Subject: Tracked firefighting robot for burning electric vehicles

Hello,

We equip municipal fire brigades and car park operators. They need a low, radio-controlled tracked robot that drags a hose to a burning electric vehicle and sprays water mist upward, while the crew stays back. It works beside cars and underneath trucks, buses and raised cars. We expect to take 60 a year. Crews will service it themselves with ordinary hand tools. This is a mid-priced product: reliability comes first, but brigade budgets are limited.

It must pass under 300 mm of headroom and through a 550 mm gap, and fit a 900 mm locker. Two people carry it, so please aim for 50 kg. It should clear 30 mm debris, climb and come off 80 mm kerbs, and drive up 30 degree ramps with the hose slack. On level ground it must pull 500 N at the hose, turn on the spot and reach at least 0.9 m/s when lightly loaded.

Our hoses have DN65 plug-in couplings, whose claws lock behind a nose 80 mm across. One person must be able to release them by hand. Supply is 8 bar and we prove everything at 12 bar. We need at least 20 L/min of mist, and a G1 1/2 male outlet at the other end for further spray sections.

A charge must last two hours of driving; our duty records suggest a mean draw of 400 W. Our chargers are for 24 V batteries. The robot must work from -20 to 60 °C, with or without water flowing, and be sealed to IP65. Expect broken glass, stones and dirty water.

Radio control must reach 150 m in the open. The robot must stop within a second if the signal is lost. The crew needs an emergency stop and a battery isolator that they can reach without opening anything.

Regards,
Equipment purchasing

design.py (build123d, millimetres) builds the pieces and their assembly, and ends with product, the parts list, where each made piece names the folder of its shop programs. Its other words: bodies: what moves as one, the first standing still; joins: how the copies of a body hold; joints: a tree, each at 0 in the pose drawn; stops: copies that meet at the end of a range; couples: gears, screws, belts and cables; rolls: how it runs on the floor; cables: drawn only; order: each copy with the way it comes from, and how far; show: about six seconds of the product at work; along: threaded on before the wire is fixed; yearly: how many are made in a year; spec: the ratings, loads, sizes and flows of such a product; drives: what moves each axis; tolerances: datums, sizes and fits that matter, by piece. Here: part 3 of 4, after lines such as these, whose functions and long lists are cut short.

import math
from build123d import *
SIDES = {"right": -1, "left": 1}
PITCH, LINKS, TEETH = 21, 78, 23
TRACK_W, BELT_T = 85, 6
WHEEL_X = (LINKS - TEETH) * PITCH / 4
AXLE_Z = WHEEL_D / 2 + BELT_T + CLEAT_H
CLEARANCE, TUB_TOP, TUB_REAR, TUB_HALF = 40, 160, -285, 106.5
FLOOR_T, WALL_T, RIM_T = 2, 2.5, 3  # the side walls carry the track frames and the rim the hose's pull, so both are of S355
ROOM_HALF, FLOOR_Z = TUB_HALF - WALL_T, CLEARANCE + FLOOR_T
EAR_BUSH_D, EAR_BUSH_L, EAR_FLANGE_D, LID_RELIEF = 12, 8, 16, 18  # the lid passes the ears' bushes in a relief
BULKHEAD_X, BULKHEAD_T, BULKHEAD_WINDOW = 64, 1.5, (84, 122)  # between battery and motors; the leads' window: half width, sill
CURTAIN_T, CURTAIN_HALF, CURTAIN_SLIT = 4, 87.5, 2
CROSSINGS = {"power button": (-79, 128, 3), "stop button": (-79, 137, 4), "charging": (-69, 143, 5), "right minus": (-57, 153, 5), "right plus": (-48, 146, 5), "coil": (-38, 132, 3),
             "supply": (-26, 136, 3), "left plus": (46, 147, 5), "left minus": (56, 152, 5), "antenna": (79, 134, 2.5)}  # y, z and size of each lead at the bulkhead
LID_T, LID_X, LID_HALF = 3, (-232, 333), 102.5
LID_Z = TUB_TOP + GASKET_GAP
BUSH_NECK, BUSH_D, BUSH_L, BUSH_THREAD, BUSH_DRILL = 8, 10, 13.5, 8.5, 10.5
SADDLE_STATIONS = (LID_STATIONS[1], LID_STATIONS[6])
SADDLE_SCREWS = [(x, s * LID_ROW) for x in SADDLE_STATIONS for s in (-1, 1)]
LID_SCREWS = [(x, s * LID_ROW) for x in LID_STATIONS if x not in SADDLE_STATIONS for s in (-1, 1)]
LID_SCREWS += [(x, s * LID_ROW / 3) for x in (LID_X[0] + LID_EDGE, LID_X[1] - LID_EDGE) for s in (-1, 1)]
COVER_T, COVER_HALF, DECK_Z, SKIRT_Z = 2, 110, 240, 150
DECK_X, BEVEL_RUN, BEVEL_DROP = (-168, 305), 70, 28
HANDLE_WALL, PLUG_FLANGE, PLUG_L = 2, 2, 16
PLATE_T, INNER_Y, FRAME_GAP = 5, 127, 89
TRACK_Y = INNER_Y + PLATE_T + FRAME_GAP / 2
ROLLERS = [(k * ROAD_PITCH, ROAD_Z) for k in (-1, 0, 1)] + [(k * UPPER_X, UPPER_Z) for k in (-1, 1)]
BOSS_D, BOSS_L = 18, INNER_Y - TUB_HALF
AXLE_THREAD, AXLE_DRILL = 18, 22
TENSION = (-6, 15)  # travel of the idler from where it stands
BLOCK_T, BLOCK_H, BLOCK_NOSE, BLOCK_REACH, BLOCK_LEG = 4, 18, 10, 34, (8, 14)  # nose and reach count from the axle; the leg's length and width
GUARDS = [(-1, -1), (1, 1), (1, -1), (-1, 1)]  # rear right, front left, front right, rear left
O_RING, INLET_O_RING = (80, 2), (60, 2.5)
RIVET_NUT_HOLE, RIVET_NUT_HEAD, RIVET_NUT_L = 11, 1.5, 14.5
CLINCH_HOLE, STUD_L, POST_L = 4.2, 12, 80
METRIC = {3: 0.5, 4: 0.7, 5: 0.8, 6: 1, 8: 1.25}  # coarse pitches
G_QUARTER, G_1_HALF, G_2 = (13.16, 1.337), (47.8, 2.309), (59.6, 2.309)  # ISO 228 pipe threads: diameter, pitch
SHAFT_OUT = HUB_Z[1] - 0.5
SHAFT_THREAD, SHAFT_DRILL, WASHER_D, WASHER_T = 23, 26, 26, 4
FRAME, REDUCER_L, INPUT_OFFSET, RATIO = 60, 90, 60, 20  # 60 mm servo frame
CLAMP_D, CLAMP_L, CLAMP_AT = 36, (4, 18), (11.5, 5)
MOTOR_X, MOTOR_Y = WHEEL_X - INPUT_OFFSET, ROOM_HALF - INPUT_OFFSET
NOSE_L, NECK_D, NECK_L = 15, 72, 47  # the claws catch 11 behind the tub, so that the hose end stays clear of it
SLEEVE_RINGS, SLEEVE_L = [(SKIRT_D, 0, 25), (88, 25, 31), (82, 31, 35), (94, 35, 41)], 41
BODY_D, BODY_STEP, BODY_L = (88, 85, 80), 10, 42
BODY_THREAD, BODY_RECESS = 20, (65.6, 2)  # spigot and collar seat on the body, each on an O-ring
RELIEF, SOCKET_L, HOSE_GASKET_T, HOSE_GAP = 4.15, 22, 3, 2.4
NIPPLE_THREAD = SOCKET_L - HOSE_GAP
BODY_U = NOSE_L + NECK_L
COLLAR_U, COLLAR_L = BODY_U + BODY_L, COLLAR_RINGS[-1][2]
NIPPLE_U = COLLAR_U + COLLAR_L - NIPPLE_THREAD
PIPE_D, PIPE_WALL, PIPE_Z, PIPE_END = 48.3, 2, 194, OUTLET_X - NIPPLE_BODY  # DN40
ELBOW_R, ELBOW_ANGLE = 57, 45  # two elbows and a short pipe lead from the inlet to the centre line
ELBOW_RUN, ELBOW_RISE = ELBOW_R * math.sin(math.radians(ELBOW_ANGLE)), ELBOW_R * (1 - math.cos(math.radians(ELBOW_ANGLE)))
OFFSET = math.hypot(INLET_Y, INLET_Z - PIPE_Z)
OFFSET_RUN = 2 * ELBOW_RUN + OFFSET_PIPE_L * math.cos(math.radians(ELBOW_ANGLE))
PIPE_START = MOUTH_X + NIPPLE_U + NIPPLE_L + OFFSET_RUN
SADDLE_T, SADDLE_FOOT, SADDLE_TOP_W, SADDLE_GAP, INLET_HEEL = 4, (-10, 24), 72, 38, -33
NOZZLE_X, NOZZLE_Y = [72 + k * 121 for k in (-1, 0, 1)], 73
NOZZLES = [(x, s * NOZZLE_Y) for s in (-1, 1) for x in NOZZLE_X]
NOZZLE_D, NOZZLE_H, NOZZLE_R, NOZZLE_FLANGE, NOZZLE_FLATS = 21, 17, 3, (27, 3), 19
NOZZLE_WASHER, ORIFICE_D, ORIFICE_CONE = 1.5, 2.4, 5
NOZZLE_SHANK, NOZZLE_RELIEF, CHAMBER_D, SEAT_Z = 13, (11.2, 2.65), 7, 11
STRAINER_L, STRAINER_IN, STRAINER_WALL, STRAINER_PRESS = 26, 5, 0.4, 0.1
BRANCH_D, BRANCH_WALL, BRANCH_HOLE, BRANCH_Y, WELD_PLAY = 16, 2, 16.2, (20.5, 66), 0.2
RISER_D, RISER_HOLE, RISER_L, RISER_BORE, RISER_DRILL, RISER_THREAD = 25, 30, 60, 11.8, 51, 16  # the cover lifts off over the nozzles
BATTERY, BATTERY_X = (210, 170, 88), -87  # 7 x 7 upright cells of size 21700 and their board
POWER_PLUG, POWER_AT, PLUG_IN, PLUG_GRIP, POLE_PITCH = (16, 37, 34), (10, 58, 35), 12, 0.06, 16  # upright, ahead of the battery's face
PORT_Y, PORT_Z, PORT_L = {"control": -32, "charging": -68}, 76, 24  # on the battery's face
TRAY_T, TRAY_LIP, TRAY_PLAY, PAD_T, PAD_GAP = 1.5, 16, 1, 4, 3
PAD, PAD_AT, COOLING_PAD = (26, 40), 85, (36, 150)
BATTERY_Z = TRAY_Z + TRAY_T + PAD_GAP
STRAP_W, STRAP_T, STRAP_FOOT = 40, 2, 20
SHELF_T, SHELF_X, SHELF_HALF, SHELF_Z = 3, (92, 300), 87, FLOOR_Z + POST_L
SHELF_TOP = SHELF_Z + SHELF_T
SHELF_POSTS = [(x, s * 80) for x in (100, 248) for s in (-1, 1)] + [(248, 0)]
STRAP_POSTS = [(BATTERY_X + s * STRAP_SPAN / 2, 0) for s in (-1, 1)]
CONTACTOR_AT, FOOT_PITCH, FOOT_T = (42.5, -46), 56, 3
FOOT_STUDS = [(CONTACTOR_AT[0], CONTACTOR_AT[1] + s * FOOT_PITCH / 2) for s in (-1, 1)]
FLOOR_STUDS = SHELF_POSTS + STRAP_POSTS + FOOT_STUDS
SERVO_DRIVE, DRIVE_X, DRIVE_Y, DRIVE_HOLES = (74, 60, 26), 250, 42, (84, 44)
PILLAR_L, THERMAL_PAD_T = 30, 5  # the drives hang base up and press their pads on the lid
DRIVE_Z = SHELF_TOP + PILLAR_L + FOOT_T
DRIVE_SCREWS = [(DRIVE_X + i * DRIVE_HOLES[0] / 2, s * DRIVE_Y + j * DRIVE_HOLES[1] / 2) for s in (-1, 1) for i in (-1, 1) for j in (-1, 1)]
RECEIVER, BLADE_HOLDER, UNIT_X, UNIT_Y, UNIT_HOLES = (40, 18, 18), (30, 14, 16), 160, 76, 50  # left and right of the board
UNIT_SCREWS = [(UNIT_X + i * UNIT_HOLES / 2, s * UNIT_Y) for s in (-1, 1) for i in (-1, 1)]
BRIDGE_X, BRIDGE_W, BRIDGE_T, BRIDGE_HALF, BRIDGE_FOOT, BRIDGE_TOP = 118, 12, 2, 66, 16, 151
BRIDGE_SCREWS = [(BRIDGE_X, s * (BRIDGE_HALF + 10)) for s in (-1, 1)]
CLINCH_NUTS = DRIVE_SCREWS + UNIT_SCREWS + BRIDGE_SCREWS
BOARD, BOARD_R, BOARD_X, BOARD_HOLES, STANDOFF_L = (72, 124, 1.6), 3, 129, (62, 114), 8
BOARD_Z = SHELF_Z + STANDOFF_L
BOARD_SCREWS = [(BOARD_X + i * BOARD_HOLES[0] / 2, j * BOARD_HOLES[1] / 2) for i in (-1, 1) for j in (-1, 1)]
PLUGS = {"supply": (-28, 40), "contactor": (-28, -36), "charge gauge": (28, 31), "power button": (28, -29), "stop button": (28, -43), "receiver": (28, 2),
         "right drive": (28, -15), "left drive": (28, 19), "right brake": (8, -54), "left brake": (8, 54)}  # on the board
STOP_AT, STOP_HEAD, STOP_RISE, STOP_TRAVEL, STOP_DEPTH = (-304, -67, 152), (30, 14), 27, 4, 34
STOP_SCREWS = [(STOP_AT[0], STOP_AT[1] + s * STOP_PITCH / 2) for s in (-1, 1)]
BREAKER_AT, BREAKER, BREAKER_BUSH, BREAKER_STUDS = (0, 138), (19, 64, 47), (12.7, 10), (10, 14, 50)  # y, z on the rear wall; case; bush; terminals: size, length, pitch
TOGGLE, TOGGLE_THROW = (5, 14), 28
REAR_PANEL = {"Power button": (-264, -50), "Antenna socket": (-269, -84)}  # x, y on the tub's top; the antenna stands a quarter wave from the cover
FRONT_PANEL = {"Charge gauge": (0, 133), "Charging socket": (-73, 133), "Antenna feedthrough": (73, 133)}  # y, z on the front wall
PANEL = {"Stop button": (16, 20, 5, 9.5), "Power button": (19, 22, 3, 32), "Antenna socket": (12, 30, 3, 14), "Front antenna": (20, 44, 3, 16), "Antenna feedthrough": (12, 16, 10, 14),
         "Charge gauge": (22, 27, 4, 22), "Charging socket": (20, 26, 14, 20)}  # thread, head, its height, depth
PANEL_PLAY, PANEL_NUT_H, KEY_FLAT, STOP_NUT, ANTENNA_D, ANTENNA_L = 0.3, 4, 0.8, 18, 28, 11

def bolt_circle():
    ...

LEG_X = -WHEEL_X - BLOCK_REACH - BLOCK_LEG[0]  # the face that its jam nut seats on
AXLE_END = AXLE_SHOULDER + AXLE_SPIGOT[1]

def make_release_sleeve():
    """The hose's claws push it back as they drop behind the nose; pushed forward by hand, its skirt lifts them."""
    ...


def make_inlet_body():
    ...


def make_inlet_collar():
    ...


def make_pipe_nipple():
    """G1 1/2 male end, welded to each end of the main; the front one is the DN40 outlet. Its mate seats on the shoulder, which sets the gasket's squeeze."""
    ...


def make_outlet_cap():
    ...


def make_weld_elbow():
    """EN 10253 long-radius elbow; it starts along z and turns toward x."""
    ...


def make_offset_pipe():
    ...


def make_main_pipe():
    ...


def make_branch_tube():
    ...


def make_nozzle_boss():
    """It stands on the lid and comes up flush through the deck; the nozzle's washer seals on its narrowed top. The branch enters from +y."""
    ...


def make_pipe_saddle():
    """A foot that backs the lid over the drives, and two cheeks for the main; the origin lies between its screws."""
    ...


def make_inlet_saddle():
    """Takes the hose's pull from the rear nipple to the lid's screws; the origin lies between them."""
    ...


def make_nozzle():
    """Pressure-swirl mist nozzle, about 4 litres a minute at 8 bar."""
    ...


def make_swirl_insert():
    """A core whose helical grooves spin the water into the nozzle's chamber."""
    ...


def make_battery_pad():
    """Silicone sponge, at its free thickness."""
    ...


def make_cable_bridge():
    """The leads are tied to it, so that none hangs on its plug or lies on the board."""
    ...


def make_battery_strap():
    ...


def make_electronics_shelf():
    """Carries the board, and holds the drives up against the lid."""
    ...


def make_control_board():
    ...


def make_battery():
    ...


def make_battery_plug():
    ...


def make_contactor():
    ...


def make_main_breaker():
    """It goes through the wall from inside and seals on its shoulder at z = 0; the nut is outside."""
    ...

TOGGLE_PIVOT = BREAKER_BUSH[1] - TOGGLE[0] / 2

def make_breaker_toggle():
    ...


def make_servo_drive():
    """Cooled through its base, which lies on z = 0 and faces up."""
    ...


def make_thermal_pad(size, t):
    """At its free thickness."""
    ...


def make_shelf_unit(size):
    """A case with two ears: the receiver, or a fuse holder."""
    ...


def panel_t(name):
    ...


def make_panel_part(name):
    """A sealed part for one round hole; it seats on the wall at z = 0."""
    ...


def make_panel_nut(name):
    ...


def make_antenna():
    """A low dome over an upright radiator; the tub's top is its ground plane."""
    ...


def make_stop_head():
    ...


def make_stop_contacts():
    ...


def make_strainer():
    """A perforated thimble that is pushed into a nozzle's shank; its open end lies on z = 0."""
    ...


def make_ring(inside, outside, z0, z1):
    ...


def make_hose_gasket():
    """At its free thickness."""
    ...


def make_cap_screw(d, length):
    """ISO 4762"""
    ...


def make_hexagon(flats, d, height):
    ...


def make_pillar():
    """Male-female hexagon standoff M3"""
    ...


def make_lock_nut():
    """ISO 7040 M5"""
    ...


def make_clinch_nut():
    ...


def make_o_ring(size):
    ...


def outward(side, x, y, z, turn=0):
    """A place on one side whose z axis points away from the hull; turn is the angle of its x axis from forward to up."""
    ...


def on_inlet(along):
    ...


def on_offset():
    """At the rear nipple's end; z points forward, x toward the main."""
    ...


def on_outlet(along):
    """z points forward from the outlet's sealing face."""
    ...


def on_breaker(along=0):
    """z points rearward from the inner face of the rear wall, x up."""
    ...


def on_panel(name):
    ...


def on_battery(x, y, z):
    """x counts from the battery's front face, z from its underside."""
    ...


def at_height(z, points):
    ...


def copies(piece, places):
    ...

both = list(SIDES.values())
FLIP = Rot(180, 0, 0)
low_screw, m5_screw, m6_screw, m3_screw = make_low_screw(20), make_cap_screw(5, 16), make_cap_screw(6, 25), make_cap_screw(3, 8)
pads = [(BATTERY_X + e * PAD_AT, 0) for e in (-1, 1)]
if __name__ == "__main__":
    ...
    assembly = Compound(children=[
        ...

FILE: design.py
        on_inlet(NOSE_L) * make_release_sleeve(),  # Release sleeve-1
        on_inlet(BODY_U) * make_inlet_body(),  # Inlet body-1

        *copies(make_o_ring(INLET_O_RING), [on_inlet(BODY_U + BODY_RECESS[1] / 2), on_inlet(COLLAR_U - BODY_RECESS[1] / 2)]),  # Inlet O-ring
        on_inlet(COLLAR_U) * make_inlet_collar(),  # Inlet collar-1
        *copies(make_hose_gasket(), [on_inlet(NIPPLE_U - HOSE_GAP / 2), on_outlet(HOSE_GAP / 2)]),  # Nipple gasket
        *copies(make_pipe_nipple(), [on_inlet(NIPPLE_U), on_outlet(0) * FLIP]),  # Pipe nipple
        on_outlet(-NIPPLE_THREAD) * make_outlet_cap(),  # Outlet cap-1
        *copies(make_weld_elbow(), [on_offset(), on_offset() * Pos(OFFSET, 0, OFFSET_RUN) * Rot(0, 180, 0)]),  # Weld elbow
        on_offset() * Pos(ELBOW_RISE, 0, ELBOW_RUN) * Rot(0, ELBOW_ANGLE, 0) * make_offset_pipe(),  # Offset pipe-1
        Pos(PIPE_START, 0, PIPE_Z) * Rot(0, 90, 0) * make_main_pipe(),  # Main pipe-1
        *copies(make_branch_tube(), [outward(s, x, BRANCH_Y[0], PIPE_Z) for s in both for x in NOZZLE_X]),  # Branch tube
        *copies(make_nozzle_boss(), [Pos(x, y, DECK_Z) * Rot(0, 0, 180 if y > 0 else 0) for x, y in NOZZLES]),  # Nozzle boss
        Pos(SADDLE_STATIONS[0], 0, LID_Z + LID_T) * make_inlet_saddle(),  # Inlet saddle-1
        Pos(SADDLE_STATIONS[1], 0, LID_Z + LID_T) * make_pipe_saddle(),  # Pipe saddle-1
        *copies(make_cap_screw(5, 14), at_height(LID_Z + LID_T + SADDLE_T, SADDLE_SCREWS)),  # Saddle screw
        *copies(make_ring(13.5, NOZZLE_FLANGE[0], 0, NOZZLE_WASHER), at_height(DECK_Z, NOZZLES)),  # Nozzle washer
        *copies(make_nozzle(), at_height(DECK_Z + NOZZLE_WASHER, NOZZLES)),  # Nozzle
        *copies(make_swirl_insert(), at_height(DECK_Z + NOZZLE_WASHER + SEAT_Z, NOZZLES)),  # Swirl insert
        *copies(make_strainer(), at_height(DECK_Z + NOZZLE_WASHER - NOZZLE_SHANK + STRAINER_IN, NOZZLES)),  # Strainer

        *copies(make_thermal_pad(COOLING_PAD, PAD_T), at_height(BATTERY_Z - PAD_GAP / 2, pads)),  # Cooling pad
        *copies(make_battery_pad(), at_height(BATTERY_Z + BATTERY[2] + PAD_GAP / 2, pads)),  # Battery pad
        Pos(BATTERY_X, 0, BATTERY_Z) * make_battery(),  # Battery-1
        on_battery(*POWER_AT) * make_battery_plug(),  # Battery plug-1
        Pos(BATTERY_X, 0, SHELF_Z) * make_battery_strap(),  # Battery strap-1
        *copies(make_hexagon(8, 5, POST_L), at_height(FLOOR_Z, SHELF_POSTS + STRAP_POSTS)),  # Post
        *copies(m5_screw, at_height(SHELF_TOP, SHELF_POSTS) + at_height(SHELF_Z + STRAP_T, STRAP_POSTS)),  # Post screw
        Pos(*CONTACTOR_AT, FLOOR_Z) * make_contactor(),  # Contactor-1
        on_breaker() * make_main_breaker(),  # Main breaker-1
        on_breaker(TOGGLE_PIVOT) * Rot(-TOGGLE_THROW / 2, 0, 0) * make_breaker_toggle(),  # Main breaker toggle-1
        on_breaker(FLOOR_T) * make_hexagon(16, BREAKER_BUSH[0], PANEL_NUT_H),  # Main breaker nut-1
        *copies(make_lock_nut(), at_height(FLOOR_Z + FOOT_T, FOOT_STUDS)),  # Lock nut
        Pos(0, 0, SHELF_Z) * make_electronics_shelf(),  # Electronics shelf-1
        *copies(make_clinch_nut(), [p * FLIP for p in at_height(SHELF_Z, CLINCH_NUTS)]),  # Clinch nut
        *copies(make_ring(3, CLINCH_HOLE, 0, STANDOFF_L), at_height(SHELF_Z, BOARD_SCREWS)),  # Board standoff
        *copies(make_pillar(), at_height(SHELF_TOP, DRIVE_SCREWS)),  # Drive pillar
        *copies(make_servo_drive(), [Pos(DRIVE_X, s * DRIVE_Y, DRIVE_Z) for s in both]),  # Servo drive
        *copies(make_thermal_pad(SERVO_DRIVE[:2], THERMAL_PAD_T), [Pos(DRIVE_X, s * DRIVE_Y, (DRIVE_Z + LID_Z) / 2) for s in both]),  # Thermal pad
        Pos(UNIT_X, UNIT_Y, SHELF_TOP) * make_shelf_unit(RECEIVER),  # Radio receiver-1
        Pos(UNIT_X, -UNIT_Y, SHELF_TOP) * make_shelf_unit(BLADE_HOLDER),  # Precharge fuse-1
        Pos(BRIDGE_X, 0, SHELF_TOP) * make_cable_bridge(),  # Cable bridge-1
        *copies(m3_screw, at_height(DRIVE_Z, DRIVE_SCREWS) + at_height(SHELF_TOP + FOOT_T, UNIT_SCREWS) + at_height(SHELF_TOP + BRIDGE_T, BRIDGE_SCREWS)),  # Unit screw
        Pos(BOARD_X, 0, BOARD_Z) * make_control_board(),  # Control board-1
        *copies(m3_screw, at_height(BOARD_Z + BOARD[2], BOARD_SCREWS)),  # Board screw
        on_panel("Stop button") * make_panel_part("Stop button"),  # Stop button-1
        on_panel("Stop button") * make_stop_head(),  # Stop button head-1
        on_panel("Stop button") * make_panel_nut("Stop button"),  # Stop button nut-1
        on_panel("Stop button") * make_stop_contacts(),  # Stop button contacts-1
        on_panel("Power button") * make_panel_part("Power button"),  # Power button-1
        on_panel("Power button") * make_panel_nut("Power button"),  # Power button nut-1
        on_panel("Charge gauge") * make_panel_part("Charge gauge"),  # Charge gauge-1
        on_panel("Charge gauge") * make_panel_nut("Charge gauge"),  # Charge gauge nut-1
        on_panel("Charging socket") * make_panel_part("Charging socket"),  # Charging socket-1
        on_panel("Charging socket") * make_panel_nut("Charging socket"),  # Charging socket nut-1
        on_panel("Antenna socket") * make_panel_part("Antenna socket"),  # Antenna socket-1
        on_panel("Antenna socket") * make_panel_nut("Antenna socket"),  # Antenna socket nut-1
        on_panel("Antenna socket") * Pos(0, 0, PANEL["Antenna socket"][2]) * make_antenna(),  # Antenna-1
        on_panel("Front antenna") * make_panel_part("Front antenna"),  # Front antenna-1
        on_panel("Front antenna") * make_panel_nut("Front antenna"),  # Front antenna nut-1
        on_panel("Antenna feedthrough") * make_panel_part("Antenna feedthrough"),  # Antenna feedthrough-1
        on_panel("Antenna feedthrough") * make_panel_nut("Antenna feedthrough"),  # Antenna feedthrough nut-1
    ])


# ---------------------------------------------------------------- product

RED, BLACK = "#e01f32 paint", "#1c1d21 anodised"
STEEL, STRONG_STEEL, STAINLESS, FREE_STAINLESS = "mild steel S235", "structural steel S355", "stainless steel 304", "stainless steel 303"
SHEET_ALLOY, BAR_ALLOY, BRASS = "aluminium 5052-H32", "aluminium 6061-T6", "brass C360"
ABOVE, BELOW, AHEAD, BEHIND = [0, 0, 1], [0, 0, -1], [1, 0, 0], [-1, 0, 0]
BEVEL_UP = list(Vector(BEVEL_DROP, 0, BEVEL_RUN).normalized())


def thread(male, size, start, end):
    """A thread of a metric size or a (diameter, pitch), between two points or two heights on the z axis."""
    d, pitch = size if isinstance(size, tuple) else (size, METRIC[size])
    start, end = [list(p) if isinstance(p, tuple) else [0, 0, p] for p in (start, end)]
    return {"male": male, "d": d, "pitch": pitch, "from": start, "to": end}


def made(name, material, finish, *threads):
    return {name: {"folder": name.lower().replace(" ", "_"), "material": material, "finish": finish, **({"threads": list(threads)} if threads else {})}}


def bought(name, what, material=None, finish=None, grams=None, *threads):
    words = {"bought": what, "material": material, "finish": finish, "grams": grams, "threads": list(threads)}
    return {name: {key: value for key, value in words.items() if value}}


def low_screws(length, *names):
    return {name: bought(name, f"DIN 7984 M8x{length} low head socket screw, A2-70, with thread lock", STAINLESS, "blackened steel", 4 + length // 3, thread(True, 8, 0, -length))[name] for name in names}


def axle_screw_entry(name, lock):
    return bought(name, f"ISO 7380-2 M8x20 flanged button head socket screw, A2-70, with {lock} thread lock", STAINLESS, "blackened steel", 12, thread(True, 8, 0, -20))


def panel_part(name, what, finish, grams, material="PA6", nut=("grey plastic", 1)):
    size, t = (PANEL[name][0], 1), panel_t(name)
    return bought(name, what, material, finish, grams, thread(True, size, -9.5, -0.5)) | bought(name + " nut", what, material, *nut, thread(False, size, -t - PANEL_NUT_H, -t))


def named(name, numbers):
    return [f"{name}-{n}" for n in (range(1, numbers + 1) if isinstance(numbers, int) else numbers)]


def share(name, k, each):
    """The copies that belong to the k-th of several like groups."""
    return named(name, range((k - 1) * each + 1, k * each + 1))


def put(names, way=None, travel=None, **more):
    return {"put": [names] if isinstance(names, str) else names, **({"from": way, "travel": travel} if way else {}), **more}


def bearing(kind, n):
    return [f"{kind} bearing inner ring-{n}", f"{kind} bearing outer ring-{n}"]


MOTOR = "brushless servo motor 24 V 500 W, 60 mm frame, 3000 rpm, 1.6 N m, with 2 N m 10 W spring brake and 17 bit encoder"
REDUCER = "right-angle planetary reducer 20:1, 60 mm frame, 44 N m rated, 70 N m peak, hollow keyed output 16"
STOP = "emergency stop button 16 mm, 30 mm head, twist release, 2 NC, IP65, with a flat on its thread"
MAIN_SWITCH = "sealed toggle circuit breaker and battery isolator 80 A 80 V DC, slow curve, with auxiliary contact and keyed bush, IP67"
ROLLER_BEARING = "deep groove ball bearing 6002-2RS C3, 15 x 32 x 9, sealed, stainless"
IDLER_BEARING = "deep groove ball bearing 6004-2RS C3, 20 x 42 x 12, sealed, stainless"
DRIVE_BEARING = "deep groove ball bearing 6004-2RS, 20 x 42 x 12, sealed, stainless"
RACE_STEEL = "stainless steel 420"
SEALING = "bonded seal M6, 6.7 x 10 x 1, nitrile in stainless steel"
AERIAL = "low dome antenna 2.4 GHz, all round, vertically polarised, on a sealed M12 bulkhead socket, IP67"
BREAKER_THREAD = (BREAKER_BUSH[0], 0.794)  # 1/2-32 UN
CORNERS = [(p.position.X, p.position.Y) for p in bolt_circle().locations]

pieces = (
    made("Tub floor", STEEL, RED) | made("Tub side", STRONG_STEEL, RED) | made("Bumper", STEEL, RED) | made("Battery tray", STEEL, RED)
    | made("Stop box", STEEL, RED) | made("Stop cheek", STEEL, RED) | made("Inlet apron", STEEL, RED) | made("Motor rail", STEEL, RED)
    | made("Stop flange", STEEL, RED) | made("Stop gasket", "foam", "black foam") | made("Stop lid", STEEL, "yellow paint")
    | made("Floor rib", STEEL, RED) | made("Bulkhead", STEEL, RED) | made("Bulkhead curtain", "foam", "black foam")
    | made("Ear bush", STEEL, RED, thread(False, 8, COVER_HALF - COVER_T - TUB_HALF, COVER_HALF - COVER_T - TUB_HALF - EAR_BUSH_L))
    | made("Tub top", STRONG_STEEL, RED) | made("Lid bush", STEEL, RED, thread(False, 5, 0, -BUSH_THREAD))
    | made("Frame boss", STEEL, RED, thread(False, 8, BOSS_L, 0)) | made("Locating lug", STAINLESS, "stainless steel")
    | made("Lid", SHEET_ALLOY, RED) | made("Lid gasket", "foam", "black foam") | made("Heat liner", "felt", "white felt")
    | made("Cover deck", STEEL, RED) | made("Cover side", STEEL, RED) | made("Handle doubler", STEEL, RED)
    | made("Guard", STRONG_STEEL, RED) | made("Front guard", STRONG_STEEL, RED) | made("Mirrored guard", STRONG_STEEL, RED) | made("Hose guard", STRONG_STEEL, RED)
    | made("Handle", STAINLESS, "stainless steel") | made("Handle plug", STAINLESS, "stainless steel", thread(False, 8, 0, PLUG_L))
    | made("Guard spacer", BAR_ALLOY, "aluminium") | made("Inner plate", SHEET_ALLOY, RED) | made("Outer plate", SHEET_ALLOY, RED)
    | made("Road roller", BAR_ALLOY, BLACK) | made("Upper roller", BAR_ALLOY, BLACK)
    | made("Roller axle", BAR_ALLOY, "aluminium", *[thread(False, 8, s * FRAME_GAP / 2, s * (FRAME_GAP / 2 - AXLE_THREAD)) for s in (-1, 1)])
    | made("Roller sleeve", BAR_ALLOY, "aluminium")
    | made("Adjuster block", STAINLESS, "blackened steel", thread(False, 8, (-BLOCK_REACH - BLOCK_LEG[0], 0, PLATE_T / 2), (-BLOCK_REACH, 0, PLATE_T / 2)))
    | made("Idler", BAR_ALLOY, BLACK) | made("Sprocket", BAR_ALLOY, BLACK)
    | made("Idler axle", FREE_STAINLESS, "stainless steel", *[thread(False, 8, s * AXLE_END, s * (AXLE_END - AXLE_THREAD)) for s in (-1, 1)])
    | made("Drive shaft", "stainless steel 420", "stainless steel", thread(False, 6, SHAFT_OUT, SHAFT_OUT - SHAFT_THREAD))
    | made("Hub washer", FREE_STAINLESS, "stainless steel") | made("Bearing housing", BAR_ALLOY, BLACK)
    | made("Inlet spigot", BAR_ALLOY, "aluminium", thread(True, G_2, BODY_U + BODY_THREAD, BODY_U + RELIEF))
    | made("Release sleeve", BAR_ALLOY, "aluminium") | made("Inlet body", BAR_ALLOY, "aluminium", thread(False, G_2, BODY_RECESS[1], BODY_L - BODY_RECESS[1]))
    | made("Inlet collar", BRASS, "brass", thread(True, G_2, -BODY_THREAD, -RELIEF), thread(False, G_1_HALF, COLLAR_L, COLLAR_L - SOCKET_L + RELIEF))
    | made("Pipe nipple", STAINLESS, "stainless steel", thread(True, G_1_HALF, 0, NIPPLE_THREAD - RELIEF))
    | made("Outlet cap", BAR_ALLOY, "aluminium", thread(False, G_1_HALF, 0, SOCKET_L - RELIEF))
    | made("Main pipe", STAINLESS, "stainless steel") | made("Branch tube", STAINLESS, "stainless steel") | made("Offset pipe", STAINLESS, "stainless steel")
    | made("Inlet saddle", STAINLESS, "stainless steel") | made("Pipe saddle", STAINLESS, "stainless steel")
    | made("Nozzle boss", STAINLESS, "stainless steel", thread(False, G_QUARTER, 0, -RISER_THREAD))
    | made("Nozzle", BRASS, "brass", thread(True, G_QUARTER, -NOZZLE_SHANK, -NOZZLE_RELIEF[1])) | made("Swirl insert", BRASS, "brass")
    | made("Battery pad", "foam", "black foam") | made("Battery strap", SHEET_ALLOY, "aluminium") | made("Cable bridge", SHEET_ALLOY, "aluminium")
    | made("Electronics shelf", SHEET_ALLOY, "aluminium") | made("Control board", "FR4", "green plastic")
    | made("Wall doubler", STRONG_STEEL, RED)

    | bought("Track", f"endless flame-resistant rubber track belt with steel cord, {TRACK_W} wide, {LINKS} pitches of {PITCH}", "rubber", "#24262b rubber", 1700)
    | bought("Servo motor", MOTOR, "aluminium", "black paint", 1200) | bought("Motor rotor", MOTOR, "steel", "steel", 450)
    | bought("Motor brake", MOTOR, "steel", "dark grey paint", 380) | bought("Motor encoder", MOTOR, "PA6", "black plastic", 90)
    | bought("Reducer housing", REDUCER, "aluminium", "aluminium", 1300, *[thread(False, 6, (x, y, 0), (x, y, -15)) for x, y in CORNERS],
             *[thread(False, 5, (-INPUT_OFFSET, y, z - INPUT_OFFSET), (12 - INPUT_OFFSET, y, z - INPUT_OFFSET)) for y, z in CORNERS])
    | bought("Reducer output", REDUCER, "steel", "steel", 250) | bought("Reducer clamp screw", REDUCER, "steel", "blackened steel", 2, thread(True, 4, 0, -14))
    | bought("Reducer input", REDUCER, "steel", "steel", 170, thread(False, 4, *[(CLAMP_AT[0], y, sum(CLAMP_L) / 2) for y in (-1, -12)]))
    | bought("Battery", "lithium battery 24 V 34 Ah, 816 Wh, 100 A, power cells for discharge from -20 to 80 C in an aluminium case, with management board on RS-485, protection, thermistor, "
             "a 150 A main fuse, and fuses of 5 A and 15 A on its control and charging ports", "aluminium", "blue paint", 6000)
    | bought("Battery plug", "keyed two-pole power plug 120 A, for leads to 16 mm2", "PC", "red plastic", 45)
    | bought("Contactor", "sealed DC contactor 100 A, coil 24 V 6 W", "PA6", "black plastic", 200)
    | bought("Main breaker", MAIN_SWITCH, "PA6", "black plastic", 110, thread(True, BREAKER_THREAD, BREAKER_BUSH[1], 0.5)) | bought("Main breaker toggle", MAIN_SWITCH, "brass", "nickel", 2)
    | bought("Main breaker nut", MAIN_SWITCH, "brass", "nickel", 3, thread(False, BREAKER_THREAD, 0, PANEL_NUT_H))
    | bought("Precharge fuse", "blade fuse 3 A 32 V in its holder", "PA6", "black plastic", 15)
    | bought("Servo drive", "servo drive 24 V, 30 A, 60 A peak, RS-485, with encoder input, cooled through its base", "aluminium", BLACK, 230)
    | bought("Thermal pad", "soft thermal gap pad 74 x 60 x 5, 3 W/m K, tacky on one side", "silicone", "grey rubber", 60)
    | bought("Cooling pad", "soft thermal gap pad 150 x 36 x 4, 3 W/m K, tacky on one side", "silicone", "grey rubber", 58)
    | bought("Radio receiver", "diversity radio receiver 2.4 GHz, 5 V, with fail-safe and two antenna sockets", "ABS", "black plastic", 25)
    | panel_part("Stop button", STOP, "yellow plastic", 5) | bought("Stop button head", STOP, "PA6", "red plastic", 6) | bought("Stop button contacts", STOP, "PA6", "grey plastic", 5)
    | panel_part("Power button", "latching push button 19 mm, 36 V 5 A, IP67", "stainless steel", 25, STAINLESS, ("stainless steel", 5))
    | panel_part("Charge gauge", "battery charge gauge 22 mm, 24 V, IP65", "black plastic", 18)
    | panel_part("Charging socket", "charging socket 20 mm, 2 poles, 15 A, IP67, with cap", "black plastic", 25)
    | panel_part("Antenna socket", AERIAL, "blackened steel", 25, STAINLESS, ("stainless steel", 3)) | bought("Antenna", AERIAL, "ASA", "black plastic", 6)
    | panel_part("Front antenna", "flush ring-slot antenna 2.4 GHz for metal lids, all round, vertically polarised, M20, with potted lead and sealed plug, IP67", "#e01f32 plastic", 25, "ASA")
    | panel_part("Antenna feedthrough", "sealed coaxial bulkhead coupler, 50 ohm, M12, IP67", "stainless steel", 15, STAINLESS, ("stainless steel", 3))
    | bought("Vent membrane", "self-adhesive vent membrane 19 mm, on PET fleece", "PET", "dark red plastic", 0.2)
    | bought("Roller bearing inner ring", ROLLER_BEARING, RACE_STEEL) | bought("Roller bearing outer ring", ROLLER_BEARING, RACE_STEEL)
    | bought("Idler bearing inner ring", IDLER_BEARING, RACE_STEEL) | bought("Idler bearing outer ring", IDLER_BEARING, RACE_STEEL)
    | bought("Drive bearing inner ring", DRIVE_BEARING, RACE_STEEL) | bought("Drive bearing outer ring", DRIVE_BEARING, RACE_STEEL)
    | bought("Shaft seal", "rotary shaft seal 20 x 35 x 7, type AS, FKM", "rubber FKM", "brown rubber", 10) | bought("Housing O-ring", "ORING 80x2")
    | bought("Bonded seal ring", SEALING, STAINLESS, "stainless steel", 0.22) | bought("Bonded seal lip", SEALING, "rubber", "black rubber", 0.02)
    | bought("Inlet O-ring", "ORING 60x2.5") | bought("Nipple gasket", "flat gasket G1 1/2, 44.5 x 36 x 3, EPDM", "rubber EPDM", "black rubber", 2)
    | bought("Nozzle washer", "fibre sealing washer G1/4, 27 x 13.5 x 1.5", "aramid fibre", "#7a3020 plastic", 1)
    | bought("Strainer", "nozzle strainer thimble 8 x 26, holes 1.2, stainless", STAINLESS, "stainless steel", 2)
    | bought("Weld elbow", "butt weld elbow 45 degrees, 48.3 x 2, radius 57, EN 10253-3", STAINLESS, "stainless steel", 105)
    | bought("Key", "parallel key DIN6885 A 5 x 5 x 32, stainless", STAINLESS, "stainless steel", 6)
    | bought("Idler circlip", "shaft circlip DIN 471 20 x 1.2, groove 19 x 1.3, stainless", "stainless spring steel 301", "stainless steel", 1.3)
    | bought("Housing circlip", "bore circlip DIN 472 42 x 1.75, groove 44.5 x 1.85", "spring steel", "blackened spring steel", 5.4)
    | bought("Guard rivet nut", "blind rivet nut M8, flat head, sheet 3-5.5, stainless", STAINLESS, "stainless steel", 7, thread(False, 8, 8 - RIVET_NUT_L, -RIVET_NUT_L))
    | bought("Post", "hexagon standoff M5 x 80, female both ends, 8 across flats, steel", "steel", "zinc steel", 24, thread(False, 5, 0, 18), thread(False, 5, POST_L, POST_L - 18))
    | bought("Drive pillar", "male-female hexagon standoff M3 x 30 + 6, 5.5 across flats, brass", "brass", "brass", 6.68, thread(True, 3, -0.75, -6), thread(False, 3, PILLAR_L, PILLAR_L - 6))
    | low_screws(20, "Cover screw", "Handle screw", "Frame screw") | low_screws(25, "Guard screw")
    | axle_screw_entry("Inner axle screw", "high-strength") | axle_screw_entry("Outer axle screw", "medium")  # so the outer one lets go at a track change
    | axle_screw_entry("Flap screw", "medium") | axle_screw_entry("Outer clamp screw", "medium")
    | bought("Inner clamp screw", "hex flange bolt M8 x 20, DIN 6921, A2-70, with medium thread lock", STAINLESS, "blackened steel", 17, thread(True, 8, 0, -20))
    | bought("Tension screw", "ISO4026 M8x40", STAINLESS, "blackened steel") | bought("Tension nut", "ISO4035 M8", STAINLESS, "blackened steel")
    | bought("Hub screw with thread lock", "ISO4762 M6x25", finish="stainless steel") | bought("Housing screw", "ISO4762 M6x25", finish="stainless steel")
    | bought("Lid screw", "ISO4762 M5x10", finish="stainless steel") | bought("Saddle screw", "ISO4762 M5x14", finish="stainless steel")
    | bought("Motor screw", "ISO4762 M5x16") | bought("Post screw", "ISO4762 M5x16")
    | bought("Unit screw", "ISO4762 M3x8") | bought("Board screw", "ISO4762 M3x8") | bought("Lock nut", "ISO7040 M5")
    | bought("Floor stud", "capacitor discharge weld stud M5 x 12, without flange", STEEL, "copper", 1.8, thread(True, 5, 0, STUD_L)) | bought("Clinch nut", "CLINCH M3") | bought("Board standoff", "STANDOFF M3x8")
)

bodies = {"hull": ["Tub floor-1"], "release sleeve": ["Release sleeve-1"], "stop button": ["Stop button head-1"], "breaker toggle": ["Main breaker toggle-1"]}
joints = [
    {"name": "release", "type": "slide", "on": "hull", "moves": "release sleeve", "at": list(on_inlet(NOSE_L + SLEEVE_L / 2).position), "axis": AHEAD, "range": [0, NECK_L - SLEEVE_L], "holds_by": "hand"},
    {"name": "stop", "type": "slide", "on": "hull", "moves": "stop button", "at": [*STOP_AT[:2], STOP_AT[2] + STOP_RISE], "axis": BELOW, "range": [0, STOP_TRAVEL]},
    {"name": "breaker", "type": "hinge", "on": "hull", "moves": "breaker toggle", "at": list(on_breaker(TOGGLE_PIVOT).position), "axis": ABOVE, "range": [0, TOGGLE_THROW]},
]
stops = [{"joint": "release", "at": 0, "between": ["Release sleeve-1", "Inlet spigot-1"]}, {"joint": "release", "at": NECK_L - SLEEVE_L, "between": ["Release sleeve-1", "Inlet body-1"]}]
couples, drives = [], []
BUSHES, LID_BOLTS = named("Lid bush", len(LID_SCREWS + SADDLE_SCREWS + STOP_SCREWS)), named("Lid screw", len(LID_SCREWS + STOP_SCREWS))  # the last two of each are the stop box's
CLINCHED = named("Clinch nut", len(CLINCH_NUTS)) + named("Board standoff", 4)

# The edges of laser-cut metal, wheels, rollers and the couplings are broken to 0.3 before welding and coating: pieces to 300 long are tumbled, longer ones brushed.
# The tub and the cover are MIG welded and ground flush, the deck's long seams in short alternating runs, the stainless lugs with 309L wire; the jig sets the ears to the cover's inner width.
# The studs are shot on so that the floor stays tight; the lid's bushes, the manifold and the handles are TIG welded, and threads near a seam are chased.
# Screws get medium thread lock, and the outer rings in rollers and idlers retaining compound.
# The manifold is welded standing on a flat plate. The inlet's three threads are drawn onto their shoulders with 100 N m and high-strength thread lock,
# and are never opened; the nozzles take 15 N m, and come out with their strainers from above.
joins = [["Tub top-1", "Tub floor-1", "weld"], ["Vent membrane-1", "Tub floor-1", "glue"], ["Heat liner-1", "Lid-1", "glue"]]
joins += [["Lid gasket-1", "Tub top-1", "glue"], ["Stop gasket-1", "Stop flange-1", "glue"], ["Bulkhead curtain-1", "Bulkhead-1", "glue"]]  # the sponge has an adhesive back
joins += [[rib, other, "weld"] for rib in named("Floor rib", 2) for other in ("Tub floor-1", "Battery tray-1")] + [["Bulkhead-1", "Tub floor-1", "weld"]]
joins += [[pad, "Battery tray-1", "glue"] for pad in named("Cooling pad", 2)] + [[pad, "Battery strap-1", "glue"] for pad in named("Battery pad", 2)]
joins += [[bush, "Tub top-1", "weld"] for bush in BUSHES[:-2]] + [[part, "Stop flange-1", "weld"] for part in [*BUSHES[-2:], "Tub floor-1", "Stop box-1", *named("Stop cheek", 2)]]
joins += [[stud, "Tub floor-1", "weld"] for stud in named("Floor stud", len(FLOOR_STUDS))] + [[rail, "Tub floor-1", "weld"] for rail in named("Motor rail", 2)]
joins += [[part, "Tub floor-1", "weld"] for part in ["Stop box-1", *named("Stop cheek", 2)]] + [[part, "Stop box-1", "weld"] for part in ["Bumper-1", *named("Stop cheek", 2)]]
joins += [["Inlet apron-1", "Tub top-1", "weld"], ["Battery plug-1", "Battery-1", "press"]] + [[f"Thermal pad-{k}", f"Servo drive-{k}", "glue"] for k in (1, 2)]
joins += [[nut, "Electronics shelf-1", "press"] for nut in CLINCHED]
pipe_run = ["Inlet saddle-1", "Pipe nipple-1", "Weld elbow-1", "Offset pipe-1", "Weld elbow-2", "Main pipe-1", "Pipe nipple-2"]
joins += [[a, b, "weld"] for a, b in zip(pipe_run, pipe_run[1:])] + [[part, "Main pipe-1", "weld"] for part in ["Pipe saddle-1", *named("Branch tube", 6)]]
joins += [[f"Nozzle boss-{n}", f"Branch tube-{n}", "weld"] for n in range(1, 7)] + [[f"{name}-{n}", f"Nozzle-{n}", "press"] for name in ("Swirl insert", "Strainer") for n in range(1, 7)]

tub_steps = [put("Tub floor-1"), put(named("Floor stud", len(FLOOR_STUDS)), ABOVE, 130),
             {"group": "tray", "steps": [put("Battery tray-1"), put("Floor rib-1", BEHIND, 10), put("Floor rib-2", AHEAD, 10)]}, put("@tray", ABOVE, 130), put(["Bulkhead-1", *named("Motor rail", 2)], ABOVE, 130),
             {"group": "stop box", "steps": [put("Stop flange-1"), put(BUSHES[-2:], BELOW, 20), put("Stop box-1", BEHIND, 40), put("Stop cheek-1", [0, -1, 0], 10), put("Stop cheek-2", [0, 1, 0], 10)]},
             put("@stop box", BEHIND, 20)]
drive_steps, gear_steps, cover_steps = [], [], [put("Cover deck-1")]

for k, (side, s) in enumerate(SIDES.items(), 1):
    out, back = [0, s, 0], [0, -s, 0]
    first, second = 2 * k - 1, 2 * k
    track, sprocket, idler, axle, shaft, housing = [f"{name}-{k}" for name in ("Track", "Sprocket", "Idler", "Idler axle", "Drive shaft", "Bearing housing")]
    wall, inner, outer = f"Tub side-{k}", f"Inner plate-{k}", f"Outer plate-{k}"

    def hinge(name, x, z, on="hull"):
        return {"name": f"{side} {name}", "type": "hinge", "on": on, "moves": f"{side} {name}", "at": [x, s * TRACK_Y, z], "axis": [0, 1, 0]}

    # Motor, reducer, shaft and sprocket: 1.6 N m x 20 x 0.92; the drive's current limit of 49 A sets the peak.
    bodies[f"{side} sprocket"] = [sprocket, shaft, f"Reducer output-{k}", f"Hub washer-{k}", f"Hub screw with thread lock-{k}", *share("Key", k, 2), *share("Drive bearing inner ring", k, 2)]
    bodies[f"{side} rotor"] = [f"Motor rotor-{k}", f"Reducer input-{k}", f"Reducer clamp screw-{k}"]
    joints += [hinge("sprocket", WHEEL_X, AXLE_Z), {"name": f"{side} rotor", "type": "hinge", "on": "hull", "moves": f"{side} rotor", "at": [MOTOR_X, s * MOTOR_Y, AXLE_Z], "axis": [s, 0, 0]}]
    couples += [{"follows": f"{side} rotor", "drive": f"{side} sprocket", "ratio": RATIO, "between": [f"Reducer input-{k}", f"Reducer output-{k}"], "unit": True}]
    drives += [{"joint": f"{side} sprocket", "by": [f"Servo motor-{k}", f"Motor rotor-{k}"], "rated": 29, "peak": 55, "speed": 800, "brake": True}]
    joins += [[f"Motor rotor-{k}", f"Reducer input-{k}", "clamp"], [f"Shaft seal-{k}", housing, "press"], [f"Housing circlip-{k}", housing, "snap"]]
    joins += [[ring, shaft, "press"] for ring in share("Drive bearing inner ring", k, 2) + share("Key", k, 2)]

    # The idler. With its clamp screws and jam nuts eased, the two set screws push it rearward along the slots; then the clamp screws (18 N m) and the jam nuts lock it.
    clamps, tension, per_mm = [f"Inner clamp screw-{k}", f"Outer clamp screw-{k}"], f"{side} tension", 360 / METRIC[8]
    screwed_in, screwed_out, eased = [per_mm * mm for mm in (*TENSION, 0.5 - TENSION[0])]
    bodies[f"{side} idler axle"] = [axle, f"Idler circlip-{k}", *clamps, *share("Idler bearing inner ring", k, 2), *share("Adjuster block", k, 2)]
    bodies[f"{side} idler"] = [idler, *share("Idler bearing outer ring", k, 2)]
    joints += [{"name": tension, "type": "slide", "on": "hull", "moves": f"{side} idler axle", "at": [-WHEEL_X, s * TRACK_Y, AXLE_Z], "axis": AHEAD, "range": list(TENSION),
                "after": {f"{side} {where} tension screw": screwed_out for where in ("inner", "outer")}, "holds_by": [clamps[1], outer]}, hinge("idler", -WHEEL_X, AXLE_Z, f"{side} idler axle")]
    stops += [{"joint": tension, "at": end, "between": [clamps[1], outer]} for end in TENSION]
    for n, where, plate, e in ((first, "inner", inner, -1), (second, "outer", outer, 1)):
        screw, nut, jammed = f"{side} {where} tension screw", f"{side} {where} jam nut", [f"Tension nut-{n}", f"Adjuster block-{n}"]
        on_thread = {"type": "screw", "at": [LEG_X, s * (TRACK_Y + e * (FRAME_GAP + PLATE_T) / 2), AXLE_Z], "axis": BEHIND, "pitch": METRIC[8], "holds_by": jammed}
        bodies[screw], bodies[nut] = [f"Tension screw-{n}"], [f"Tension nut-{n}"]
        joints += [{"name": screw, "on": f"{side} idler axle", "moves": screw, **on_thread, "range": [screwed_in, screwed_out], "after": {tension: TENSION[0], nut: eased}},
                   {"name": nut, "on": screw, "moves": nut, **on_thread, "range": [0, eased]}]
        stops += [{"joint": screw, "at": screwed_in, "between": [f"Tension screw-{n}", plate]}, {"joint": nut, "at": 0, "between": jammed}]
    couples += [{"follows": f"{side} idler", "drive": f"{side} sprocket", "between": [idler, sprocket], "belt": track}]
    joins += [[ring, idler, "press"] for ring in share("Idler bearing outer ring", k, 2)]
    joins += [[f"Idler circlip-{k}", axle, "snap"]]

    # Rollers
    frame_steps = [put(inner)]
    for j, (wheel, (x, z)) in enumerate(zip(share("Road roller", k, 3) + share("Upper roller", k, 2), ROLLERS), 1):
        n, name = 5 * (k - 1) + j, f"road roller {j}" if j < 4 else f"upper roller {j - 3}"
        bodies[f"{side} {name}"] = [wheel, *share("Roller bearing outer ring", n, 2)]
        joints += [hinge(name, x, z)]
        couples += [{"follows": f"{side} {name}", "drive": f"{side} sprocket", "between": [wheel, sprocket], "belt": track}]
        joins += [[ring, wheel, "press"] for ring in share("Roller bearing outer ring", n, 2)]
        frame_steps += [{"group": f"{side} {name}", "steps": [put(wheel), put(bearing("Roller", 2 * n - 1), back, 15), put(bearing("Roller", 2 * n), out, 15),
                                                               put(f"Roller axle-{n}", back, 80), put(f"Roller sleeve-{n}", out, 20)]},
                        put(f"@{side} {name}", out, 20), put(f"Inner axle screw-{n}", back, 25)]
    frame_steps += [{"group": f"{side} idler", "steps": [put(idler), put(bearing("Idler", first), back, 35), put(bearing("Idler", second), out, 35), put(axle, back, 100), put(f"Idler circlip-{k}", out, 40),
                                                        put(f"Adjuster block-{first}", back, 10), put(f"Adjuster block-{second}", out, 10)]},
                    put(f"@{side} idler", out, 30), put(clamps[0], back, 25)]

    wall_doubler, (rear_boss, *bosses) = f"Wall doubler-{k}", share("Frame boss", k, 6)
    joins += [[wall, other, "weld"] for other in ["Tub floor-1", "Tub top-1", "Bumper-1", "Bulkhead-1", *named("Floor rib", 2), f"Locating lug-{k}", wall_doubler, *bosses, *share("Ear bush", k, 3)]]
    joins += [[rear_boss, wall_doubler, "weld"]]
    joins += [[nut, outer, "crimp"] for nut in share("Guard rivet nut", k, 4)]
    joins += [[f"Cover side-{k}", "Cover deck-1", "weld"]] + [[plug, f"Handle-{k}", "weld"] for plug in share("Handle plug", k, 2)]
    joins += [[doubler, f"Cover side-{k}", "weld"] for doubler in share("Handle doubler", k, 2)]

    tub_steps += [{"group": f"{side} wall", "steps": [put(wall), put(f"Locating lug-{k}", out, 20), put(wall_doubler, out, 20), put(share("Frame boss", k, 6), out, 20)]}, put(f"@{side} wall", out, 30)]
    drive_steps += [
        {"group": f"{side} gearmotor", "steps": [put([f"Reducer {part}-{k}" for part in ("housing", "input", "clamp screw", "output")]),
                                                 put([f"{part}-{k}" for part in ("Servo motor", "Motor rotor", "Motor brake", "Motor encoder")], BEHIND, 40), put(share("Motor screw", k, 4), BEHIND, 160)]},
        put(f"@{side} gearmotor", path=[[0, -s * 19, 0], [-4, 0, 0], [0, 0, 150]]),
        {"group": f"{side} shaft", "steps": [put(shaft), put(bearing("Drive", first), back, 60), put(bearing("Drive", second), out, 60), put(f"Key-{first}", ABOVE, 15)]},
        {"group": f"{side} housing", "steps": [put(housing), put(f"@{side} shaft", back, 100), put(f"Housing circlip-{k}", back, 50), put(f"Shaft seal-{k}", out, 45),
                                               put(f"Key-{second}", ABOVE, 15), put(f"Housing O-ring-{k}", back, 50)]},
        put(f"@{side} housing", out, 60), put(share("Bonded seal ring", k, 4) + share("Bonded seal lip", k, 4), out, 60), put(share("Housing screw", k, 4), out, 60)]
    gear_steps += [
        {"group": f"{side} frame", "steps": frame_steps}, put(f"@{side} frame", out, 40), put(share("Frame screw", k, 6), out, 100),
        put(sprocket, out, 80), put(f"Hub washer-{k}", out, 30), put(f"Hub screw with thread lock-{k}", out, 50),
        put(track, in_place="wound"),  # it is endless, and is levered on from the side with the idler slack
        {"group": f"{side} outer plate", "steps": [put(outer), put(share("Guard rivet nut", k, 4), out, 20)]}, put(f"@{side} outer plate", out, 30), put([*share("Outer axle screw", k, 5), clamps[1]], out, 25),
        put(share("Tension screw", k, 2), BEHIND, 70), put(share("Tension nut", k, 2), BEHIND, 50)]
    cover_steps += [{"group": f"{side} cover side", "steps": [put(f"Cover side-{k}"), put(share("Handle doubler", k, 2), back, 10)]}, put(f"@{side} cover side", out, 20)]

for k, s in enumerate(SIDES.values(), 1):
    cover_steps += [{"group": f"handle {k}", "steps": [put(f"Handle-{k}"), put(share("Handle plug", k, 2), [0, -s, 0], 25)]}, put(f"@handle {k}", [0, s, 0], 20), put(share("Handle screw", k, 2), [0, -s, 0], 25)]

cover_steps += [put("Front antenna-1", BEVEL_UP, 25), put("Front antenna nut-1", [-w for w in BEVEL_UP], 20)]

fitted = {"Antenna socket": ["Antenna-1"]}
panel_ways = {name: (AHEAD, [[-36, 0, 0], [0, 0, 60]]) for name in FRONT_PANEL} | {name: (ABOVE, [[0, 0, -36], [90, 30, 0], [0, 0, 80]]) for name in REAR_PANEL}
panel_steps = [step for name, (way, path) in panel_ways.items() for step in (put([f"{name}-1", *fitted.get(name, [])], way, 50), put(f"{name} nut-1", path=path))]
panel_steps += [put(["Main breaker-1", "Main breaker toggle-1"], path=[[110, 0, 0], [0, 0, 60]]), put("Main breaker nut-1", path=[[-22, 0, 0], [0, 0, 50]]), put("Stop gasket-1", ABOVE, 30),
                {"group": "stop lid", "steps": [put("Stop lid-1"), put(["Stop button-1", "Stop button head-1"], ABOVE, 20), put("Stop button nut-1", BELOW, 15), put("Stop button contacts-1", BELOW, 15)]},
                put("@stop lid", ABOVE, 60), put(LID_BOLTS[-2:], ABOVE, 40)]

order = [
    *tub_steps, {"group": "top", "steps": [put("Tub top-1"), put(BUSHES[:-2], BELOW, 20), put("Inlet apron-1", ABOVE, 10)]}, put("@top", ABOVE, 50), put("Bumper-1", BEHIND, 20),
    *[put(share("Ear bush", k, 3), [0, s, 0], 20) for k, s in enumerate(SIDES.values(), 1)],
    put("Vent membrane-1", path=[[90, 0, 0], [0, 0, 50]]),
    *drive_steps, *gear_steps, *panel_steps,
    put("Bulkhead curtain-1", ABOVE, 130), put("Contactor-1", ABOVE, 130), put(named("Lock nut", 2), ABOVE, 130), put(named("Post", 7), ABOVE, 130),
    put(named("Cooling pad", 2), ABOVE, 130), put("Battery-1", ABOVE, 130),
    {"group": "strap", "steps": [put("Battery strap-1"), put(named("Battery pad", 2), BELOW, 40)]}, put("@strap", ABOVE, 50),
    {"group": "shelf", "steps": [put("Electronics shelf-1"), put(CLINCHED, BELOW, 15), put(named("Drive pillar", len(DRIVE_SCREWS)), ABOVE, 15),
                                 put([*named("Servo drive", 2), "Radio receiver-1", "Precharge fuse-1", "Control board-1"], ABOVE, 40), put("Cable bridge-1", ABOVE, 30),
                                 put(named("Unit screw", len(CLINCH_NUTS)) + named("Board screw", 4), ABOVE, 40)]},
    put("@shelf", ABOVE, 50), put(named("Post screw", 7), ABOVE, 60), put(named("Thermal pad", 2), ABOVE, 20), put("Battery plug-1", ABOVE, 50),
    put("Lid gasket-1", ABOVE, 60), {"group": "lid", "steps": [put("Lid-1"), put("Heat liner-1", BELOW, 10)]},
    put("@lid", ABOVE, 60), put(LID_BOLTS[:-2], ABOVE, 40),
    {"group": "inlet", "steps": [put("Inlet body-1"), put("Inlet O-ring-1", BEHIND, 10), put("Inlet O-ring-2", AHEAD, 10), put("Inlet collar-1", AHEAD, 30),
                                 {"group": "nose", "steps": [put("Inlet spigot-1"), put("Release sleeve-1", AHEAD, 70)]}, put("@nose", BEHIND, 25), put("Nipple gasket-1", AHEAD, 30)]},
    {"group": "manifold", "steps": [put("Main pipe-1"), put("Weld elbow-2", BEHIND, 15), put("Offset pipe-1", BEHIND, 15), put("Weld elbow-1", BEHIND, 15), put("Pipe nipple-1", BEHIND, 15),
                                    put("Pipe nipple-2", AHEAD, 15), put(["Inlet saddle-1", "Pipe saddle-1"], BELOW, 40),
                                    *[put(share(name, k, 3), [0, s, 0], 15) for k, s in enumerate(SIDES.values(), 1) for name in ("Branch tube", "Nozzle boss")],
                                    put("@inlet", BEHIND, 30), put("Nipple gasket-2", AHEAD, 10), put("Outlet cap-1", AHEAD, 30)]},
    put("@manifold", ABOVE, 60), put(named("Saddle screw", 4), ABOVE, 40), put(named("Nozzle washer", 6), ABOVE, 10),
    *[step for n in range(1, 7) for step in ({"group": f"nozzle {n}", "steps": [put(f"Nozzle-{n}"), put(f"Swirl insert-{n}", BELOW, 30), put(f"Strainer-{n}", BELOW, 10)]}, put(f"@nozzle {n}", ABOVE, 40))],
    {"group": "cover", "steps": cover_steps}, put("@cover", ABOVE, 140), put(share("Cover screw", 1, 2), [0, -1, 0], 25), put(share("Cover screw", 2, 2), [0, 1, 0], 25),
    *[step for k, (guard, (_, s)) in enumerate(zip(["Guard-1", "Front guard-1", "Mirrored guard-1", "Hose guard-1"], GUARDS), 1)
      for step in (put(share("Guard spacer", k, 2), [0, s, 0], 10), put(guard, [0, s, 0], 130), put(share("Guard screw", k, 2), [0, s, 0], 30))],
    *[put(f"Flap screw-{k}", path=[[0, s * 30, 0], [60, 0, 0]]) for k, s in enumerate(SIDES.values(), 1)],
]


def lead(d, colour, start, leaves, between, end, arrives):
    """A cable inside the hull, from one terminal through some points to another; it crosses the bulkhead and the bridge square."""
    points = [start, *between, end]
    ways = [(Vector(b) - Vector(a)).normalized() + (Vector(c) - Vector(b)).normalized() for a, b, c in zip(points, points[1:], points[2:])]
    ways = [leaves, *[(w.X, 0, 0) if p[0] == CURTAIN_X or p[0] == BRIDGE_X and p[2] > BRIDGE_TOP else w for p, w in zip(between, ways)], arrives]
    return {"d": d, "finish": f"{colour} rubber", "through": [["hull", list(p), list(Vector(w).normalized())] for p, w in zip(points, ways)]}


def plug(name):
    return (BOARD_X + PLUGS[name][0], PLUGS[name][1], BOARD_Z + BOARD[2])


def behind_panel(name, depth=None):
    return tuple((on_panel(name) * Pos(0, 0, -(depth or PANEL[name][3]))).position)


def port(name):
    return tuple(on_battery(PORT_L, PORT_Y[name], PORT_Z).position)


def pole(s):
    """Where a lead leaves the battery's plug: 1 is plus, -1 minus."""
    return tuple((on_battery(*POWER_AT) * Pos(0, s * POLE_PITCH / 2, POWER_PLUG[2])).position)


def bridged(y, d):
    """Where a lead is tied to the bridge."""
    return (BRIDGE_X, y, BRIDGE_TOP + d / 2 + 0.5)


def beside_battery(s, z):
    """Along the wall, clear of the battery's way up."""
    return [(x, s * WALL_LANE, z) for x in (-190, -150, -20, 20)]


def crossing(name):
    return (CURTAIN_X, *CROSSINGS[name][:2])


def breaker_stud(s):
    return (TUB_REAR + FLOOR_T + BREAKER[2] + BREAKER_STUDS[1] / 2, BREAKER_AT[0] + s * (BREAKER_STUDS[2] + BREAKER_STUDS[0]) / 2, BREAKER_AT[1])


def contactor_stud(s):
    return (CONTACTOR_AT[0], CONTACTOR_AT[1] + s * 9, FLOOR_Z + 52)


DRIVE_REAR, DRIVE_SIDE, TERMINAL_Z = DRIVE_X - SERVO_DRIVE[0] / 2, DRIVE_Y + SERVO_DRIVE[1] / 2, 146
CURTAIN_X = BULKHEAD_X + BULKHEAD_T + CURTAIN_T / 2
PLUS_Y, MINUS_Y, WALL_LANE = 50, 56, 96  # lanes on the bridge and along the walls

# Rails
#   24 V, 52 A rated, 98 A peak: battery (100 A, with its own 150 A fuse) > its plug > main breaker (80 A, which bears 120 A for over a minute) > contactor,
#     in 10 mm2 silicone wire; from there to each servo drive and back to the plug in 6 mm2. The breaker is worked and reset from outside, and is the isolator.
#   24 V, 1.6 A: the battery's fused control port > control board (fused) > power button > the breaker's auxiliary contact > converter and both contacts of the stop button.
#   5 V, 0.5 A: the board's converter > controller, RS-485 driver and receiver.
#   29 V, 10 A: charging socket > the battery's fused charging port and management board.
# Loads and inputs
#   Motors: each its servo drive, by 4 x 4 mm2; encoders: the same drive, by a shielded cable.
#   Brakes: a switch each on the board, fed through the stop button's second contact; they close without current.
#   Contactor coil and precharge: a switch each on the board, fed through the stop button's first contact, so that the button cuts the drives.
#     The thin precharge lead has its own 3 A fuse where it joins the drives' rail.
#   Drives and the battery's management board: RS-485 from the board. Gauge: the switched 24 V.
#   Receiver: three pulse inputs of the board; it takes the better of the rear and the front antenna, each on a coaxial lead.
# Heat, at the rated 400 W
#   Ahead of the bulkhead: gearmotors 87 W into the side walls, drives 16 W into the lid, brakes 4 W at half voltage.
#   Behind it: pack 7 W through its case and pads into the tray and the floor, contactor 3 W at half voltage.
#   With the mist on, which wets the hull and runs over the lid, a whole charge warms the gearmotors by 27 K, the drives by 3 K and the pack by 6 K; dry, by 48, 30 and 9 K.
#   The controller lowers the current limit above 90 A, or at 75 C in the pack, 85 C in a drive or 100 C in a motor.
#   So a whole charge is given up to 60 C with the mist on and up to 50 C dry; dry at 60 C, one hour.
cables = [
    lead(6.5, "red", pole(1), ABOVE, [(21, 71, 149), (-4, 82, 153), (-34, 94, 145), (-70, 95, 137), (-150, 95, 134), (-200, 88, 134), (-226, 58, 138)], breaker_stud(1), (0, -1, 0.2)),
    lead(6.5, "red", breaker_stud(-1), (0, -1, -0.6), [(-224, -62, 120), *beside_battery(-1, 112)[:3], (18, -95, 112), (40, -77, 116)], contactor_stud(-1), BELOW),
    lead(3, "black", port("control"), AHEAD, [crossing("supply"), (80, -8, 137), (83, 22, 144), (93, 38, 147)], plug("supply"), BELOW),
    lead(3, "grey", (CONTACTOR_AT[0] + 11, CONTACTOR_AT[1], FLOOR_Z + 44), ABOVE, [(53, -40, 118), crossing("coil"), (89, -36, 145)], plug("contactor"), BELOW),
    lead(5, "red", contactor_stud(1), ABOVE, [(46, -46, 126), crossing("right plus"), bridged(-PLUS_Y, 5)], (DRIVE_REAR, -PLUS_Y, TERMINAL_Z), AHEAD),
